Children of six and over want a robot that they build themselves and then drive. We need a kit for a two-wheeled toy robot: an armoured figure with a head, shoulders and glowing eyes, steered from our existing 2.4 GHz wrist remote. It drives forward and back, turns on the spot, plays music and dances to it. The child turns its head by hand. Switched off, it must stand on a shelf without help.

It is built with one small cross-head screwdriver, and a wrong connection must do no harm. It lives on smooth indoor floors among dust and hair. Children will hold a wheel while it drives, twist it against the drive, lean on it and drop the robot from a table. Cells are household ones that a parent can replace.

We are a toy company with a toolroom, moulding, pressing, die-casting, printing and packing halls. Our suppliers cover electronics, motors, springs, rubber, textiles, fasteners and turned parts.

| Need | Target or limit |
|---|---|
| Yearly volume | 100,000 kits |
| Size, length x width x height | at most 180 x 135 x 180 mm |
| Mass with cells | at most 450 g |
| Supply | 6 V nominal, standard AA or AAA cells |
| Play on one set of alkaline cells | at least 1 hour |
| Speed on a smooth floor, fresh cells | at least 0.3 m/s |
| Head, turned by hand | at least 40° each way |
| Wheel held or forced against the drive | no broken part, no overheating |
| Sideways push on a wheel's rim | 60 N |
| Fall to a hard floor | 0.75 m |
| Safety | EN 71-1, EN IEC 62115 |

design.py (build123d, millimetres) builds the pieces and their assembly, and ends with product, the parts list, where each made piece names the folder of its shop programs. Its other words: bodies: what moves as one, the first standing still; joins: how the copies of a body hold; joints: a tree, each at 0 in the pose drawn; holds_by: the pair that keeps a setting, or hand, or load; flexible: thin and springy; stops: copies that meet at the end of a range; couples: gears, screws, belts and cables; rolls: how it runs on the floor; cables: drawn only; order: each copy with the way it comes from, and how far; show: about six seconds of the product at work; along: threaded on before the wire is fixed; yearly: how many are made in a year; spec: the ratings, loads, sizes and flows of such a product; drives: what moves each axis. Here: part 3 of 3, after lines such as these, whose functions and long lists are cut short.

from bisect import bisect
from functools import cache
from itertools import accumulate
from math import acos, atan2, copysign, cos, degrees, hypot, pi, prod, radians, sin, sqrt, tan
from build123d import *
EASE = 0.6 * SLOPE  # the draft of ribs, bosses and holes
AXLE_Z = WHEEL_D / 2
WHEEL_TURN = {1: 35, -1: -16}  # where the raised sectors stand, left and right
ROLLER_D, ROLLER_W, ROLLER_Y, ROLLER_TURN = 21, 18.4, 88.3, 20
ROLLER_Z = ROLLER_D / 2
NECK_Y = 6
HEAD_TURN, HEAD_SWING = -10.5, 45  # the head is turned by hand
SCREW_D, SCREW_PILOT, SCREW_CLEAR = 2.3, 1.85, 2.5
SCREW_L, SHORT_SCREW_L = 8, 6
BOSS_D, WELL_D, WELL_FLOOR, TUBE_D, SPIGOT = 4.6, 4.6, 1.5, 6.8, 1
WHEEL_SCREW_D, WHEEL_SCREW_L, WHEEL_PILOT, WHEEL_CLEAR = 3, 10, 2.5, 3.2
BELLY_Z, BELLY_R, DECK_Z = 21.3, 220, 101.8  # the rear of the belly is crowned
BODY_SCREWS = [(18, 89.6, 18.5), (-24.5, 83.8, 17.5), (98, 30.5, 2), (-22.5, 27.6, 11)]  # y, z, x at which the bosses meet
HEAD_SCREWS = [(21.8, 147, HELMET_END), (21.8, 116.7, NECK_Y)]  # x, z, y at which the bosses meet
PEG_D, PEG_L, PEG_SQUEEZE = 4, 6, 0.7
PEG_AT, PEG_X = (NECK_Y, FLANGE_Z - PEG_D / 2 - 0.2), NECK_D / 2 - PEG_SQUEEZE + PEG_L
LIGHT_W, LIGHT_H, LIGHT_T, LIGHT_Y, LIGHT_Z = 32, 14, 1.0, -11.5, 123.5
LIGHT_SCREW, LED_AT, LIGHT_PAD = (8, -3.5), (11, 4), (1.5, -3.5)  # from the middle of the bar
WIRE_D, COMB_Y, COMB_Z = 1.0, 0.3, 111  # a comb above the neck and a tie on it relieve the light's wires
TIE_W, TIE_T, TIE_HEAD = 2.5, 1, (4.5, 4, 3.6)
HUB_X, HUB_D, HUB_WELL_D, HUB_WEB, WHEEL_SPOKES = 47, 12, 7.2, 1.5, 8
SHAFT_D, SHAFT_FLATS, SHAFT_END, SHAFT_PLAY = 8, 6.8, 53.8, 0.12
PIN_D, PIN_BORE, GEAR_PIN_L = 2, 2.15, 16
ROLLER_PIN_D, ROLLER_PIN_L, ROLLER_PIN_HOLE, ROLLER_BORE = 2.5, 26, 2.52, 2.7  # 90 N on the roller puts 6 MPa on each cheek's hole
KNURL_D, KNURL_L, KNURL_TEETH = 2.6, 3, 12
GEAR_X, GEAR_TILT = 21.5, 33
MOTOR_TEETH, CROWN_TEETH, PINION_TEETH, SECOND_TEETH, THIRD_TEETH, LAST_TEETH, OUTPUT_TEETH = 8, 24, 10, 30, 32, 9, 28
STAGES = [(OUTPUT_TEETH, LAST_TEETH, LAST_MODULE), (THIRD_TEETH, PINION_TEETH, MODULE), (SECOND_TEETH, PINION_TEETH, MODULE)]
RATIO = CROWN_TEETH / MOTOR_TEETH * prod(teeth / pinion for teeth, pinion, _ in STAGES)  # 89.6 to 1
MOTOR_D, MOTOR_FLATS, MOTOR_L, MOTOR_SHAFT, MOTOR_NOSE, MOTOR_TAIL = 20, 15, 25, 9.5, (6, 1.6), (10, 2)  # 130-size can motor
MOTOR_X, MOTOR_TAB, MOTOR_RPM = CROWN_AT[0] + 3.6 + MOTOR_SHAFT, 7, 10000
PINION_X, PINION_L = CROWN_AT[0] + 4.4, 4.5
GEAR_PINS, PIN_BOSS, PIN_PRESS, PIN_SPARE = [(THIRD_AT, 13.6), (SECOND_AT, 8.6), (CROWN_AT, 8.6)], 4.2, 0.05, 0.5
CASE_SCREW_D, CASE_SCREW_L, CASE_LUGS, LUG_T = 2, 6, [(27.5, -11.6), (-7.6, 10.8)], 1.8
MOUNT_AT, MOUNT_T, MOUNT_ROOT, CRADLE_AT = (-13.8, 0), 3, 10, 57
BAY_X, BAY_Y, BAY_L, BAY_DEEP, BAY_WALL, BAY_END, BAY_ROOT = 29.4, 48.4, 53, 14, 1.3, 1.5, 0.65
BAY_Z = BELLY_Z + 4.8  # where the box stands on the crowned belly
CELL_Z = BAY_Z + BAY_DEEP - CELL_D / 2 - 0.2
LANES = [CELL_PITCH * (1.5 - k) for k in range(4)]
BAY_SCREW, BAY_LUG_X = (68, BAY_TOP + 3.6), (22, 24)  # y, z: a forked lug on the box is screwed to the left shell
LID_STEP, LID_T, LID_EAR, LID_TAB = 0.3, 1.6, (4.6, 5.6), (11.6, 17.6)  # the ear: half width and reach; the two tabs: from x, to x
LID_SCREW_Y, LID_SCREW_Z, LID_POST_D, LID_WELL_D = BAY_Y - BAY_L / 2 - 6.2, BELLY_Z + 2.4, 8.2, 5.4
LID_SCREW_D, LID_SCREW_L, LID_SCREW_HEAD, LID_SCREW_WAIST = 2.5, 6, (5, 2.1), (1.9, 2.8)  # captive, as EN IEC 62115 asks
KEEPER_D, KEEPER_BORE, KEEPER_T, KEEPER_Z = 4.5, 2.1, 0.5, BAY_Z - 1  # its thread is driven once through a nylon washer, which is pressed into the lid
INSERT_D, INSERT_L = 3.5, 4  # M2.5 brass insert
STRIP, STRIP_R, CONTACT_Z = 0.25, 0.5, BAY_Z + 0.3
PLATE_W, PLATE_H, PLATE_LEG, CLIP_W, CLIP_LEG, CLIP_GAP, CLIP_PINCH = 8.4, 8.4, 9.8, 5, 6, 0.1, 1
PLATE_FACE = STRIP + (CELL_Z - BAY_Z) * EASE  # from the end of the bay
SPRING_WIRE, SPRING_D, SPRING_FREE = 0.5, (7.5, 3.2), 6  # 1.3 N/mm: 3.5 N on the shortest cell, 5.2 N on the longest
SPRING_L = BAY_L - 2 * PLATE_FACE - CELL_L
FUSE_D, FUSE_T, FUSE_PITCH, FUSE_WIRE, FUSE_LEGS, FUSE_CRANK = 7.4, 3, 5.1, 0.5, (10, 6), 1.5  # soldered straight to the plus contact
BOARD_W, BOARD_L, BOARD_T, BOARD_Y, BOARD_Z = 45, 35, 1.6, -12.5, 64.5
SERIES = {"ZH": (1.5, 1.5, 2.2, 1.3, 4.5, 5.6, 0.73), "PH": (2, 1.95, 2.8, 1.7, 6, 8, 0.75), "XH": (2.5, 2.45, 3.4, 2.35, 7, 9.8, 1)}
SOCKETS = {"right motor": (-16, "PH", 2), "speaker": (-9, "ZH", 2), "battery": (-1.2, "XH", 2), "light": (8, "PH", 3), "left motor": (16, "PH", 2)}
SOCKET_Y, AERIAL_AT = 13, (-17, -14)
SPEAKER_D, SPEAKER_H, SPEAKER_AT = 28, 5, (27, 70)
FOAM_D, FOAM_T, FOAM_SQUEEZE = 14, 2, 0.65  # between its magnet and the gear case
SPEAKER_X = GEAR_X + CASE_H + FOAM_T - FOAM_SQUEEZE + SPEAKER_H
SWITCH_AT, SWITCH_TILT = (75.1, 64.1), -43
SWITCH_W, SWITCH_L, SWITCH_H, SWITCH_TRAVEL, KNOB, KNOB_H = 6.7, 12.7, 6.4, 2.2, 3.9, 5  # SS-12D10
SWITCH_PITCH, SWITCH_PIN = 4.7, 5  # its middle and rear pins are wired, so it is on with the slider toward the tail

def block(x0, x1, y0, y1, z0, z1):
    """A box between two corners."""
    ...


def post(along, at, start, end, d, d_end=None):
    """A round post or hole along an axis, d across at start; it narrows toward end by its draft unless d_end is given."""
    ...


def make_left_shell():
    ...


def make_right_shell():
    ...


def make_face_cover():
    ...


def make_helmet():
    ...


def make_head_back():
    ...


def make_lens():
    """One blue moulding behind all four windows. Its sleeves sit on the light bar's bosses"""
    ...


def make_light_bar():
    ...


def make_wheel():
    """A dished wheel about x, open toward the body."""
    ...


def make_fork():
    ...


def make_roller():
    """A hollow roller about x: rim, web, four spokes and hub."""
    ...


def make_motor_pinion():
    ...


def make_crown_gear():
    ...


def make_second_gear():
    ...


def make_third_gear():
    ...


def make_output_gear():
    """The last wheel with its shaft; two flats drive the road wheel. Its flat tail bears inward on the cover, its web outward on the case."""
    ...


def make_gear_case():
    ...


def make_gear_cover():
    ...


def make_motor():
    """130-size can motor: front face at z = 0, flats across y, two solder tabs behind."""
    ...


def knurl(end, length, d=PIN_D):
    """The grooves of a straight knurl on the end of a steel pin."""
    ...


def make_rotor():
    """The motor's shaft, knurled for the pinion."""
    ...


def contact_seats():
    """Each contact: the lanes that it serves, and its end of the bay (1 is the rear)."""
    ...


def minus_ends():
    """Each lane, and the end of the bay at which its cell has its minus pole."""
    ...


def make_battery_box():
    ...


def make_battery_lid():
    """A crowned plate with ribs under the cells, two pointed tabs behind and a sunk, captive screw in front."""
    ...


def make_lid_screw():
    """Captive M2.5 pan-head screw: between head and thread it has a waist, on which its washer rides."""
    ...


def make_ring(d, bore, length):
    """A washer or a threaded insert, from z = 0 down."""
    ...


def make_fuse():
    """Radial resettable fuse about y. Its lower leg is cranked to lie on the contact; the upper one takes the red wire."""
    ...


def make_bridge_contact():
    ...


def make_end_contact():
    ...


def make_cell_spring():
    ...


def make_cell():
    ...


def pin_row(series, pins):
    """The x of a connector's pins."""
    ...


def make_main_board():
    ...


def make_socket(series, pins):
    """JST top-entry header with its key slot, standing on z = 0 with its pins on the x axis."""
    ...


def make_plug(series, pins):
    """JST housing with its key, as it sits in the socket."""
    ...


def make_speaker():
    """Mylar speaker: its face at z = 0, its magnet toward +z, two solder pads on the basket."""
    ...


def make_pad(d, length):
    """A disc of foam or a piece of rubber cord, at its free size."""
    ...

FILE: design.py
def make_cable_tie():
    """A tie round two wires that stand on the x axis, with its tail cut off."""
    with BuildPart() as tie:
        with BuildSketch():
            SlotCenterToCenter(2 * LIGHT_PAD[0], WIRE_D + 2 * TIE_T)
            SlotCenterToCenter(2 * LIGHT_PAD[0], WIRE_D, mode=Mode.SUBTRACT)
        extrude(amount=TIE_W)
        with Locations((0, -WIRE_D / 2 - TIE_T / 2)):
            Box(*TIE_HEAD, align=(Align.CENTER, Align.MAX, Align.MIN))
    return tie.part


def make_switch():
    """Slide switch: its top face at z = 0, sliding along y."""
    with BuildPart() as switch:
        Box(SWITCH_W, SWITCH_L, SWITCH_H, align=(Align.CENTER, Align.CENTER, Align.MAX))
        Box(KNOB + 0.1, KNOB + SWITCH_TRAVEL, 2, align=(Align.CENTER, Align.CENTER, Align.MAX), mode=Mode.SUBTRACT)
        add([block(-0.35, 0.35, k * SWITCH_PITCH - 0.6, k * SWITCH_PITCH + 0.6, -SWITCH_H - SWITCH_PIN, -SWITCH_H) for k in (-1, 0, 1)])
    return switch.part


def make_slider():
    with BuildPart() as slider:
        add(block(-KNOB / 2, KNOB / 2, -KNOB / 2, KNOB / 2, -2, KNOB_H))
        chamfer(slider.edges().group_by(Axis.Z)[-1], 0.3)
    return slider.part


def make_screw(d, length):
    """Pan-head tapping screw with a cross recess."""
    head, high = 0.95 * d, 0.83 * d
    with BuildPart() as screw:
        with BuildSketch(Plane.XZ):
            Polygon((0, -length), (0.1 * d, -length), (d / 2, 0.8 * d - length), (d / 2, 0), (head, 0), (head, 0.58 * high), (0.63 * d, high), (0, high), align=None)
        revolve(axis=Axis.Z)
        with BuildSketch(Plane.XY.offset(high)):
            Rectangle(d, 0.22 * d)
            Rectangle(0.22 * d, d)
        extrude(amount=-0.5 * high, mode=Mode.SUBTRACT)
    return screw.part


def make_pin(length, d=PIN_D):
    with BuildPart() as pin:
        Cylinder(d / 2, length, align=(Align.CENTER, Align.CENTER, Align.MIN))
        chamfer(pin.edges().filter_by(GeomType.CIRCLE), 0.2)
    return pin.part


def make_roller_pin():
    """A steel axle with a straight knurl on the end that is pressed into the fork."""
    with BuildPart() as axle:
        add([make_pin(ROLLER_PIN_L, ROLLER_PIN_D), post("z", (0, 0), ROLLER_PIN_L - KNURL_L, ROLLER_PIN_L, KNURL_D, KNURL_D)])
        add(knurl(ROLLER_PIN_L, KNURL_L, KNURL_D), mode=Mode.SUBTRACT)
    return axle.part


# ---------------------------------------------------------------- places

SIDES = {1: "left", -1: "right"}
HEAD = Pos(0, NECK_Y, 0) * Rot(0, 0, HEAD_TURN) * Pos(0, -NECK_Y, 0)
BOARD = Pos(0, BOARD_Y, BOARD_Z)
SWITCH = Pos(0, *SWITCH_AT) * Rot(SWITCH_TILT, 0, 0)
LIGHT = HEAD * Plane((0, LIGHT_Y + LIGHT_T, LIGHT_Z), x_dir=(1, 0, 0), z_dir=(0, -1, 0)).location
TILT = (0, cos(radians(GEAR_TILT)), sin(radians(GEAR_TILT)))
MOTOR_PLUGS = ("right motor", "left motor")
SPEAKER = Plane((-SPEAKER_X, *SPEAKER_AT), x_dir=TILT, z_dir=(1, 0, 0)).location


def facing(at, way):
    """A place whose z axis points that way."""
    return Plane(at, z_dir=way).location


def unit(side):
    """The same gear unit serves both wheels: the right one is turned over about its motor."""
    return Plane((side * GEAR_X, 0, AXLE_Z), x_dir=TILT, z_dir=(side, 0, 0)).location


def motor(side):
    return unit(side) * Plane((MOTOR_X, 0, 0), x_dir=(0, 1, 0), z_dir=(-1, 0, 0)).location


def train(side):
    """Output, third, second and crown gear and the motor's pinion, each turned into mesh with the one before."""
    at, turn = (0, 0), side * (WHEEL_TURN[side] - GEAR_TILT)
    places = [unit(side) * Rot(0, 0, turn)]
    for (to, _), (teeth, pinion, _) in zip(GEAR_PINS, STAGES):
        line = degrees(atan2(to[1] - at[1], to[0] - at[0]))
        at, turn = to, line + 180 - (180 - teeth * (line - turn)) / pinion
        places.append(unit(side) * Pos(*at) * Rot(0, 0, turn))
    spin = (turn * CROWN_TEETH + 180) / MOTOR_TEETH
    return places + [unit(side) * Rot(spin, 0, 0) * Plane((PINION_X, 0, 0), x_dir=(0, 0, -1), z_dir=(1, 0, 0)).location]


def wheel(side):
    return Pos(0, 0, AXLE_Z) * Rot(WHEEL_TURN[side], 0, 0) * Rot(0, 0, 90 - 90 * side)


def contact_place(lanes, end):
    """A contact leans with the draft of its wall."""
    return Pos(sum(lanes) / len(lanes), BAY_Y + end * BAY_L / 2, CONTACT_Z) * Rot(0, 0, 90 + 90 * end) * Rot(-degrees(EASE), 0, 0)


def spring_place(x, end):
    return contact_place([x], end) * facing((0, STRIP, CELL_Z - CONTACT_Z), (0, 1, 0))


def cell_place(x, end):
    return facing((x, BAY_Y + end * (BAY_L / 2 - PLATE_FACE - SPRING_L), CELL_Z), (0, -end, 0))


def fuse_place():
    """The fuse's cranked leg lies on the outer leg of the plus contact's clip."""
    height = 4.5
    face = BAY_END + CLIP_GAP + STRIP - (height - STRIP - STRIP_R) * tan(radians(CLIP_PINCH))
    return contact_place(*contact_seats()[3]) * Pos(2 - FUSE_LEGS[0], -face - FUSE_WIRE / 2 - FUSE_CRANK, height + FUSE_PITCH / 2)


def socket_place(name):
    return BOARD * Pos(SOCKETS[name][0], SOCKET_Y, BOARD_T)


def point(place, x=0.0, y=0.0, z=0.0):
    return [round(v, 3) for v in (place * Pos(x, y, z)).position]


if __name__ == "__main__":
    screw, short_screw = make_screw(SCREW_D, SCREW_L), make_screw(SCREW_D, SHORT_SCREW_L)
    wheel_screw, case_screw = make_screw(WHEEL_SCREW_D, WHEEL_SCREW_L), make_screw(CASE_SCREW_D, CASE_SCREW_L)
    assembly = Compound(children=[
        Location() * make_left_shell(),  # Left shell-1
        Location() * make_right_shell(),  # Right shell-1
        HEAD * make_face_cover(),  # Face cover-1
        HEAD * make_helmet(),  # Helmet-1
        HEAD * make_head_back(),  # Head back-1
        HEAD * make_lens(),  # Lens-1
        LIGHT * make_light_bar(),  # Light bar-1
        HEAD * Pos(0, COMB_Y, COMB_Z + 0.9) * make_cable_tie(),  # Cable tie-1
        facing((PEG_X, *PEG_AT), (-1, 0, 0)) * make_pad(PEG_D, PEG_L),  # Neck friction peg-1
        *[wheel(side) * make_wheel() for side in SIDES],  # Wheel
        Location() * make_fork(),  # Fork-1
        Pos(0, ROLLER_Y, ROLLER_Z) * make_roller(),  # Roller-1
        facing((-ROLLER_PIN_L / 2, ROLLER_Y, ROLLER_Z), (1, 0, 0)) * make_roller_pin(),  # Roller pin-1
        *[unit(side) * make_gear_case() for side in SIDES],  # Gear case
        *[unit(side) * make_gear_cover() for side in SIDES],  # Gear cover
        *[train(side)[0] * make_output_gear() for side in SIDES],  # Output gear
        *[train(side)[1] * make_third_gear() for side in SIDES],  # Third gear
        *[train(side)[2] * make_second_gear() for side in SIDES],  # Second gear
        *[train(side)[3] * make_crown_gear() for side in SIDES],  # Crown gear
        *[train(side)[4] * make_motor_pinion() for side in SIDES],  # Motor pinion
        *[motor(side) * make_motor() for side in SIDES],  # Motor
        *[motor(side) * make_rotor() for side in SIDES],  # Motor rotor
        *[unit(side) * Pos(*at, floor - GEAR_PIN_L) * make_pin(GEAR_PIN_L) for side in SIDES for at, floor in GEAR_PINS],  # Gear pin
        *[unit(side) * facing((*at, -LUG_T), (0, 0, -1)) * case_screw for side in SIDES for at in CASE_LUGS],  # Case screw
        Location() * make_battery_box(),  # Battery box-1
        facing((0, LID_SCREW_Y, BAY_Z), (0, 0, -1)) * make_ring(INSERT_D, LID_SCREW_D, INSERT_L),  # Lid insert-1
        Location() * make_battery_lid(),  # Battery lid-1
        facing((0, LID_SCREW_Y, LID_SCREW_Z), (0, 0, -1)) * make_lid_screw(),  # Lid screw-1
        Pos(0, LID_SCREW_Y, KEEPER_Z + KEEPER_T) * make_ring(KEEPER_D, KEEPER_BORE, KEEPER_T),  # Retaining washer-1
        *[contact_place(*seat) * make_bridge_contact() for seat in contact_seats()[:3]],  # Bridge contact
        *[contact_place(*seat) * make_end_contact() for seat in contact_seats()[3:]],  # End contact
        fuse_place() * make_fuse(),  # Fuse-1
        *[spring_place(*lane) * make_cell_spring() for lane in minus_ends()],  # Cell spring
        *[cell_place(*lane) * make_cell() for lane in minus_ends()],  # Cell
        BOARD * make_main_board(),  # Main board-1
        *[socket_place(name) * make_socket(*SOCKETS[name][1:]) for name in MOTOR_PLUGS],  # Socket
        *[socket_place(name) * make_plug(*SOCKETS[name][1:]) for name in MOTOR_PLUGS],  # Plug
        socket_place("battery") * make_socket(*SOCKETS["battery"][1:]),  # Battery socket-1
        socket_place("battery") * make_plug(*SOCKETS["battery"][1:]),  # Battery plug-1
        socket_place("speaker") * make_socket(*SOCKETS["speaker"][1:]),  # Speaker socket-1
        socket_place("speaker") * make_plug(*SOCKETS["speaker"][1:]),  # Speaker plug-1
        socket_place("light") * make_socket(*SOCKETS["light"][1:]),  # Light socket-1
        socket_place("light") * make_plug(*SOCKETS["light"][1:]),  # Light plug-1
        SPEAKER * make_speaker(),  # Speaker-1
        SPEAKER * Pos(0, 0, SPEAKER_H) * make_pad(FOAM_D, FOAM_T),  # Speaker pad-1
        SWITCH * make_switch(),  # Switch-1
        SWITCH * Pos(0, -SWITCH_TRAVEL / 2, 0) * make_slider(),  # Switch slider-1
        *[facing((x - WELL_FLOOR, y, z), (-1, 0, 0)) * screw for y, z, x in BODY_SCREWS],  # Screw
        *[HEAD * facing((side * x, y + WELL_FLOOR, z), (0, 1, 0)) * screw for x, z, y in HEAD_SCREWS for side in SIDES],  # Screw
        *[unit(side) * facing((*MOUNT_AT, 0), (0, 0, -1)) * screw for side in SIDES],  # Screw
        facing((BAY_LUG_X[0], *BAY_SCREW), (-1, 0, 0)) * screw,  # Screw-11
        *[LIGHT * facing((side * LIGHT_SCREW[0], LIGHT_SCREW[1], 0), (0, 0, -1)) * short_screw for side in SIDES],  # Short screw
        *[wheel(side) * facing((SHAFT_END + HUB_WEB, 0, 0), (1, 0, 0)) * wheel_screw for side in SIDES],  # Wheel screw
    ])


# ---------------------------------------------------------------- product


def copies(name, first, last):
    return [f"{name}-{k}" for k in range(first, last + 1)]


def put(names, way=None, travel=30, **more):
    step = {"put": [names] if isinstance(names, str) else names, **more}
    return {**step, "from": list(way), "travel": travel} if way else step


def moulded(name, material, finish):
    return {name: {"folder": name.lower().replace(" ", "_"), "material": material, "finish": finish}}


def gear_unit_steps(n, side):
    """The factory loads, greases and closes a gear unit."""
    inboard = (-side, 0, 0)
    return {"group": f"gear unit {n}", "steps": [
        put(f"Gear case-{n}"), put(copies("Gear pin", 3 * n - 2, 3 * n), inboard, 20), put(f"Output gear-{n}", inboard, 50),
        put(f"Third gear-{n}", inboard, 20), put(f"Second gear-{n}", inboard, 20),
        {"group": f"motor {n}", "steps": [put([f"Motor-{n}", f"Motor rotor-{n}"]), put(f"Motor pinion-{n}", [-v for v in TILT], 10)]},
        put(f"@motor {n}", inboard, 25), put(f"Crown gear-{n}", inboard, 20), put(f"Gear cover-{n}", inboard, 20),
        put(copies("Case screw", 2 * n - 1, 2 * n), inboard, 20)]}


def drive_train(n, side):
    """Bodies, joints and couples from one wheel back to its motor."""
    name, places = SIDES[side], train(side)
    links = [("wheel", "Output gear"), ("third gear", "Third gear"), ("second gear", "Second gear"), ("crown gear", "Crown gear"), ("rotor", "Motor pinion")]
    links = [(f"{name} {link}", f"{piece}-{n}") for link, piece in links]
    bodies = {link: [copy] for link, copy in links}
    bodies[f"{name} wheel"] += [f"Wheel-{n}", f"Wheel screw-{n}"]
    bodies[f"{name} rotor"] += [f"Motor rotor-{n}"]
    joints = [{"name": link, "type": "hinge", "on": "body", "moves": link, "at": point(place), "axis": list(TILT) if link.endswith("rotor") else [1, 0, 0]}
              for (link, _), place in zip(links, places)]
    ratios = [-teeth / pinion for teeth, pinion, _ in STAGES] + [side * CROWN_TEETH / MOTOR_TEETH]
    couples = [{"follows": b[0], "drive": a[0], "ratio": ratio, "between": [b[1], a[1]]} for a, b, ratio in zip(links, links[1:], ratios)]
    return bodies, joints, couples


def lead(colour, start, way_out, middle, end, way_in, d=WIRE_D):
    """A wire from one terminal to another. Its points above the neck's flange move with the head."""
    points = [Vector(*p) for p in (start, *middle, end)]
    ways = [Vector(*way_out), *((b - a).normalized() + (c - b).normalized() for a, b, c in zip(points, points[1:], points[2:])), Vector(*way_in)]
    return {"d": d, "finish": f"{colour} plastic", "through": [["head" if p.Z > DECK_Z else "body", [round(v, 2) for v in p], [round(v, 3) for v in w.normalized()]] for p, w in zip(points, ways)]}


def to_plug(colour, start, way_out, middle, socket, pin, over=(0, 5, 6)):
    """A wire that arches down into end pin -1 or 1 of a plug, from a point over it."""
    _, series, pins = SOCKETS[socket]
    end = point(socket_place(socket), pin * pin_row(series, pins)[-1], -0.5, SERIES[series][5])
    return lead(colour, start, way_out, [*middle, [a + b for a, b in zip(end, over)]], end, (0, 0, -1))


def wiring():
    """The leads of the right half lie in service loops over the board: they are plugged in while it lies beside the left half."""
    plus, minus = point(fuse_place(), FUSE_LEGS[1], 0, FUSE_PITCH / 2), (LANES[3], BAY_Y - BAY_L / 2 - BAY_END - STRIP - 0.5, CONTACT_Z + 2)
    pins, out = [point(SWITCH, 0, y, -SWITCH_H - SWITCH_PIN) for y in (SWITCH_PITCH, 0)], Vector(point(SWITCH, 0, 0, 1)) - Vector(point(SWITCH))
    paired = lambda loop, way: [(x, y, z + 0.7 * way) for x, y, z in loop]
    wires = [lead("red", plus, (1, 0, 0), [(24, 17, 33.2), (22.5, 14.8, 29), (16, 13.5, 28.5), (9.5, 13.5, 33), (6.5, 15.5, 41), (5, 26, 47.5), (2, 55, 47.5)], pins[0], out),
             to_plug("red", pins[1], -out, [(-1, 55, 55), (-2, 39, 60.5), (-2.5, 16, 78)], "battery", -1),
             to_plug("black", minus, (1, 0, 0), [(-13, 19.5, 28.6), (-7, 18, 34), (-1, 15, 55), (0.5, 12, 74)], "battery", 1)]
    for side, name in SIDES.items():
        for way, colour in ((1, "blue"), (-1, "white")):
            tab = point(motor(side), way * side * MOTOR_TAB, 0, -MOTOR_L - 3.3)
            along = [(side * 12.5, *tab[1:]), (side * 7.5, tab[1] - 6, 74.7 + 4.2 * way), (side * (8.5 + way), 28, 76.5 + 1.5 * way)]
            if side > 0:
                wires.append(to_plug(colour, tab, (-side, 0, 0), [*along, (15 + way, 14, 79.5)], f"{name} motor", way))
            else:
                loop = [(-17, 13, 77.5), (-23, 2, 77), (-22, -13, 77), (-10, -21, 77), (5, -19, 77.5), (7, -12, 78.5), (-3, -10, 79)]
                wires.append(to_plug(colour, tab, (-side, 0, 0), [*along, *paired(loop, way), (-12 - way, -9.5 - way, 80)], f"{name} motor", -way, (0, -4, 5)))
    for way, colour in ((1, "yellow"), (-1, "green")):
        loop = [(-26, 15, 82), (-26, 0, 85), (-22, -14, 87), (-5, -18, 88), (14, -17, 88), (21, -11, 88), (14, -6, 88), (0, -6, 87)]
        wires.append(to_plug(colour, point(SPEAKER, 3 * way, 10.7, 3), (1, 0, 0), paired(loop, way), "speaker", -way, (1, -1.5, 10)))
    for way, colour in ((1, "black"), (-1, "red")):
        back = Vector(point(LIGHT, 0, 0, -1)) - Vector(point(LIGHT))
        through_neck = [*(point(HEAD, way * LIGHT_PAD[0], y, z) for y, z in ((COMB_Y - 4.5, COMB_Z + 8.9), (COMB_Y - 1.2, COMB_Z + 7.5), (COMB_Y, COMB_Z + 4.3), (COMB_Y, COMB_Z + 2), (COMB_Y, COMB_Z), (COMB_Y, COMB_Z - 2.5), (NECK_Y - 3, 103))), (2 + 1.5 * way, NECK_Y, 94)]
        wires.append(to_plug(colour, point(LIGHT, way * LIGHT_PAD[0], LIGHT_PAD[1], 0), back, through_neck, "light", way, (-2, 2, 10)))
    x, y, z = point(BOARD, *AERIAL_AT, BOARD_T)
    return wires + [lead("white", (x, y, z), (0, 0, 1), [(x + 5, y, z + 7)], (x + 26, y, z + 8), (1, 0, 0), 0.8)]


WHITE = "#f3f2f8 plastic"
MOTOR_NAME = f"130-size brushed DC motor 3-6 V 1.5 W, {MOTOR_RPM} rpm, 3 mNm stall, with PTC thermal protector, varistor and knurled shaft"
SWITCH_NAME = "slide switch SS-12D10, 125 V 2 A"
TRAINS = [drive_train(n, side) for n, side in enumerate(SIDES, 1)]
BEHIND = (Vector(point(HEAD, 0, NECK_Y + 1)) - Vector(point(HEAD, 0, NECK_Y)))
SPRUNG = [*copies("Bridge contact", 1, 3), "End contact-2"]  # the contacts that carry a spring
PLUGGED = {"Plug-1": "Socket-1", "Plug-2": "Socket-2", **{f"{name} plug-1": f"{name} socket-1" for name in ("Battery", "Speaker", "Light")}}
RIGHT, LEFT, BELOW, ABOVE = (-1, 0, 0), (1, 0, 0), (0, 0, -1), (0, 0, 1)

product = {
    "name": "Two-wheeled toy robot kit V.01",
    "yearly": 100000,
    "pieces": {
        **moulded("Left shell", "ABS", WHITE), **moulded("Right shell", "ABS", WHITE),
        **moulded("Face cover", "ABS", WHITE), **moulded("Helmet", "ABS", WHITE), **moulded("Head back", "ABS", WHITE),
        **moulded("Lens", "PC", "#2f6fd0 plastic"),  # clear and tinted blue, so that the LEDs shine through it
        **moulded("Wheel", "ABS", "#1c1c22 plastic"), **moulded("Fork", "ABS", WHITE), **moulded("Roller", "acetal (POM)", WHITE),
        **moulded("Gear case", "PA6", "dark grey plastic"), **moulded("Gear cover", "PA6", "dark grey plastic"),
        **moulded("Output gear", "acetal (POM)", "white plastic"), **moulded("Third gear", "acetal (POM)", "white plastic"),
        **moulded("Second gear", "acetal (POM)", "white plastic"), **moulded("Crown gear", "PA6", "yellow plastic"),
        **moulded("Motor pinion", "acetal (POM)", "white plastic"),
        **moulded("Battery box", "ABS", WHITE), **moulded("Battery lid", "ABS", WHITE),
        "Bridge contact": {"folder": "bridge_contact", "material": "phosphor bronze", "finish": "nickel", "flexible": True},
        "End contact": {"folder": "end_contact", "material": "phosphor bronze", "finish": "nickel", "flexible": True},
        "Main board": {"folder": "main_board", "material": "FR4", "finish": "green"},
        "Light bar": {"folder": "light_bar", "material": "FR4", "finish": "green"},
        "Motor": {"bought": MOTOR_NAME, "material": "steel", "finish": "zinc steel", "grams": 16},
        "Motor rotor": {"bought": MOTOR_NAME, "material": "steel", "finish": "steel", "grams": 0.9},
        "Cell": {"bought": "CELL AA", "grams": 23},
        "Cell spring": {"bought": f"conical battery spring AA, wire {SPRING_WIRE}, free length {SPRING_FREE}", "material": "spring steel", "finish": "nickel", "grams": 0.1},
        "Neck friction peg": {"bought": f"NBR rubber cord {PEG_D} x {PEG_L}, 70 Shore A", "material": "rubber NBR", "finish": "black rubber"},
        "Cable tie": {"bought": f"cable tie {TIE_W} x 60", "material": "PA6", "finish": "white plastic"},
        "Speaker pad": {"bought": f"self-adhesive foam disc {FOAM_D} x {FOAM_T}", "material": "foam", "finish": "black rubber"},
        "Speaker": {"bought": "mylar speaker 28 mm, 8 ohm 0.5 W", "finish": "black plastic", "grams": 5},
        "Switch": {"bought": SWITCH_NAME, "finish": "zinc steel", "grams": 0.8},
        "Switch slider": {"bought": SWITCH_NAME, "finish": "black plastic", "grams": 0.1},
        "Socket": {"bought": "JST B2B-PH-K socket, 2 pins 2 A", "material": "PA6", "finish": "white plastic", "grams": 0.15},
        "Plug": {"bought": "JST PHR-2 plug, 2 pins 2 A", "material": "PA6", "finish": "white plastic", "grams": 0.1},
        "Battery socket": {"bought": "JST B2B-XH-A socket, 2 pins 3 A", "material": "PA6", "finish": "white plastic", "grams": 0.25},
        "Battery plug": {"bought": "JST XHP-2 plug, 2 pins 3 A", "material": "PA6", "finish": "white plastic", "grams": 0.2},
        "Speaker socket": {"bought": "JST B2B-ZR socket, 2 pins 1 A", "material": "PA6", "finish": "white plastic", "grams": 0.08},
        "Speaker plug": {"bought": "JST ZHR-2 plug, 2 pins 1 A", "material": "PA6", "finish": "white plastic", "grams": 0.05},
        "Light socket": {"bought": "JST B3B-PH-K socket, 3 pins 2 A", "material": "PA6", "finish": "white plastic", "grams": 0.2},
        "Light plug": {"bought": "JST PHR-3 plug, 3 pins 2 A", "material": "PA6", "finish": "white plastic", "grams": 0.15},
        "Fuse": {"bought": "radial resettable fuse (PTC), 0.9 A hold, 1.8 A trip, 30 V", "finish": "yellow plastic", "grams": 0.3},
        "Lid screw": {"bought": f"captive pan-head screw M{LID_SCREW_D}x{LID_SCREW_L} with waisted shank", "material": "steel", "finish": "nickel",
                      "threads": [{"male": True, "d": LID_SCREW_D, "pitch": 0.45, "from": [0, 0, -LID_SCREW_WAIST[1]], "to": [0, 0, -LID_SCREW_L]}]},
        "Retaining washer": {"bought": f"nylon retaining washer for M{LID_SCREW_D}, {KEEPER_BORE} x {KEEPER_D} x {KEEPER_T}", "material": "PA6", "finish": "white plastic", "flexible": True},
        "Lid insert": {"bought": f"INSERT M{LID_SCREW_D}x{INSERT_L}"},
        "Gear pin": {"bought": f"ISO2338 {PIN_D}x{GEAR_PIN_L}"},
        "Roller pin": {"bought": f"knurled toy axle {ROLLER_PIN_D} x {ROLLER_PIN_L}", "material": "steel", "finish": "nickel"},
        "Screw": {"bought": f"TAPPING {SCREW_D}x{SCREW_L}"},
        "Short screw": {"bought": f"TAPPING {SCREW_D}x{SHORT_SCREW_L}"},
        "Wheel screw": {"bought": f"TAPPING {WHEEL_SCREW_D}x{WHEEL_SCREW_L}"},
        "Case screw": {"bought": f"TAPPING {CASE_SCREW_D}x{CASE_SCREW_L}"},
    },
    "bodies": {
        "body": ["Left shell-1"],
        "head": ["Face cover-1", "Helmet-1", "Head back-1", "Lens-1", "Light bar-1", "Cable tie-1", *copies("Screw", 5, 8), *copies("Short screw", 1, 2)],
        **TRAINS[0][0], **TRAINS[1][0],
        "roller": ["Roller-1"],
        "slider": ["Switch slider-1"],
    },
    "joins": [
        ["Roller pin-1", "Fork-1", "press"],
        *([f"Motor pinion-{n}", f"Motor rotor-{n}", "press"] for n in (1, 2)),
        *([pin, f"Gear case-{n}", "press"] for n in (1, 2) for pin in copies("Gear pin", 3 * n - 2, 3 * n)),
        *([clip, "Battery box-1", "snap"] for clip in [*SPRUNG, "End contact-1"]),
        *([f"Cell spring-{n}", clip, "solder"] for n, clip in enumerate(SPRUNG, 1)),
        ["Fuse-1", "End contact-1", "solder"],
        ["Lid insert-1", "Battery box-1", "press"],
        ["Retaining washer-1", "Battery lid-1", "press"],
        ["Speaker pad-1", "Speaker-1", "glue"],
        *([socket, "Main board-1", "solder"] for socket in PLUGGED.values()),
        *([plug, socket, "press"] for plug, socket in PLUGGED.items()),  # held by their sprung contacts and friction lock, and pulled by hand
    ],
    "joints": [
        *TRAINS[0][1], *TRAINS[1][1],
        {"name": "roller", "type": "hinge", "on": "body", "moves": "roller", "at": [0, ROLLER_Y, ROLLER_Z], "axis": [1, 0, 0]},
        {"name": "neck", "type": "hinge", "on": "body", "moves": "head", "at": [0, NECK_Y, DECK_Z], "axis": [0, 0, 1],
         "range": [-HEAD_SWING - HEAD_TURN, HEAD_SWING - HEAD_TURN], "holds_by": ["Neck friction peg-1", "Head back-1"]},
        {"name": "switch", "type": "slide", "on": "body", "moves": "slider", "at": point(SWITCH),
         "axis": [0, cos(radians(SWITCH_TILT)), sin(radians(SWITCH_TILT))], "range": [0, SWITCH_TRAVEL], "holds_by": ["Switch slider-1", "Switch-1"]},
    ],
    "stops": [
        {"joint": "neck", "at": -HEAD_SWING - HEAD_TURN, "between": ["Head back-1", "Left shell-1"]},
        {"joint": "neck", "at": HEAD_SWING - HEAD_TURN, "between": ["Head back-1", "Right shell-1"]},
        *({"joint": "switch", "at": at, "between": ["Switch slider-1", "Switch-1"]} for at in (0, SWITCH_TRAVEL)),
    ],
    "couples": TRAINS[0][2] + TRAINS[1][2],
    # 10,000 rpm through 89.6 to 1 is 112 rpm, or 0.46 m/s; 3 mN m at stall and 55 % in the gears is 0.15 N m. A wheel slips at about 0.03.
    "drives": [{"joint": f"{name} wheel", "by": [f"Motor-{n}", f"Motor rotor-{n}"], "rated": 0.04, "peak": 0.12, "speed": round(6 * MOTOR_RPM / RATIO)} for n, name in enumerate(SIDES.values(), 1)],
    "rolls": {"along": [0, -1, 0], "wheels": [["left wheel", "Wheel-1"], ["right wheel", "Wheel-2"], ["roller", "Roller-1"]]},

    # Rails: 6 V, 0.7 A in play and 1.8 A at most, from four AA cells through the resettable fuse on the plus contact, the slide switch,
    #        plug J3, and Q11 and Q12, which block a reversed supply. A short on tired cells draws 3 A and trips the fuse. The switch cuts everything.
    #        3.3 V, 0.16 A in play and 0.3 A at most, from the regulator U3, for the radio U1, the controller U2, the sound memory U4 and the speaker.
    # Left and right motor, 0.75 A each at stall, until their own protectors open: the bridges Q7 to Q10 and Q3 to Q6 (4 A),
    #        plugs J5 and J1, blue and white wires.
    # Speaker, 0.27 W: resistor R1 and transistor Q1, plug J2, yellow and green wires. Light bar: transistor Q2, plug J4, red and black wires through the neck.
    # Aerial: 31 mm of wire on U1, with a free end. There are no brakes, encoders or sensors; the tilt sensor is in the wrist remote, which is left out.
    "cables": wiring(),
    "order": [
        put("Left shell-1"), put("Neck friction peg-1", RIGHT, 25),
        gear_unit_steps(1, 1), put("@gear unit 1", RIGHT, 80), put("Screw-9", RIGHT, 40),
        *({"group": f"contact {n}", "steps": [put(clip), put(f"Cell spring-{n}", (0, -end, 0), 5)]} for n, (clip, (_, end)) in enumerate(zip(SPRUNG, minus_ends()), 1)),
        {"group": "battery bay", "steps": [
            put("Battery box-1"), put("Lid insert-1", BELOW, 8), put("End contact-1", BELOW, 14), *(put(f"@contact {n}", BELOW, 14) for n in range(1, 5)),
            put("Fuse-1", (0, -1, 0), 10)]},
        put("@battery bay", RIGHT, 70), put("Screw-11", RIGHT, 60),
        {"group": "board", "steps": [put("Main board-1"), put(list(PLUGGED.values()), ABOVE, 8)]},
        put("@board", RIGHT, 60), put(["Switch-1", "Switch slider-1"], RIGHT, 20), put(["Plug-2", "Battery plug-1"], ABOVE, 10),
        {"group": "tail", "steps": [put("Fork-1"), put("Roller-1", BELOW, 25), put("Roller pin-1", LEFT, 35)]},
        put("@tail", RIGHT, 45),
        {"group": "head", "steps": [
            put("Face cover-1"), put("Lens-1", BEHIND, 75), put("Light bar-1", BEHIND, 55), put(copies("Short screw", 1, 2), BEHIND, 55),
            put("Cable tie-1", in_place="tied"), put("Helmet-1", -BEHIND, 60), put("Head back-1", BEHIND, 40), put(copies("Screw", 5, 8), BEHIND, 45)]},
        put("@head", RIGHT, 90), put("Light plug-1", ABOVE, 10),
        {"group": "right half", "steps": [
            put("Right shell-1"), put("Speaker-1", LEFT, 60), put("Speaker pad-1", LEFT, 55),
            gear_unit_steps(2, -1), put("@gear unit 2", LEFT, 80), put("Screw-10", LEFT, 45)]},
        put(["Plug-1", "Speaker plug-1"], ABOVE, 10), put("@right half", RIGHT, 70), put(copies("Screw", 1, 4), RIGHT, 80),
        put("Wheel-1", LEFT, 15), put("Wheel screw-1", LEFT, 20), put("Wheel-2", RIGHT, 15), put("Wheel screw-2", RIGHT, 20),
        *(put(cell, BELOW, 45) for cell in copies("Cell", 1, 4)),
        {"group": "lid", "steps": [put("Battery lid-1"), put("Retaining washer-1", ABOVE, 8)]},
        put("@lid", turn={"at": [0, BAY_Y + BAY_L / 2, BELLY_Z + LID_STEP], "axis": [1, 0, 0], "angle": 8}, path=[[0, -3, -0.3], [0, 0, -30]]),
        put("Lid screw-1", BELOW, 35),
    ],
    "show": [
        {"move": {"switch": SWITCH_TRAVEL}, "seconds": 0.4},
        {"light": True, "seconds": 0.4},
        {"move": {"roll": 260}, "seconds": 1.5},
        {"move": {"neck": 45}, "seconds": 0.7},
        {"move": {"neck": -25}, "seconds": 0.8},
        {"move": {"neck": 0}, "seconds": 0.4},
        {"move": {"roll": -80}, "seconds": 1.4},
        {"move": {"roll": 0}, "seconds": 0.6},
    ],
    "spec": {"size": [121, 158, 161], "grams": 385, "volts": 6},
}
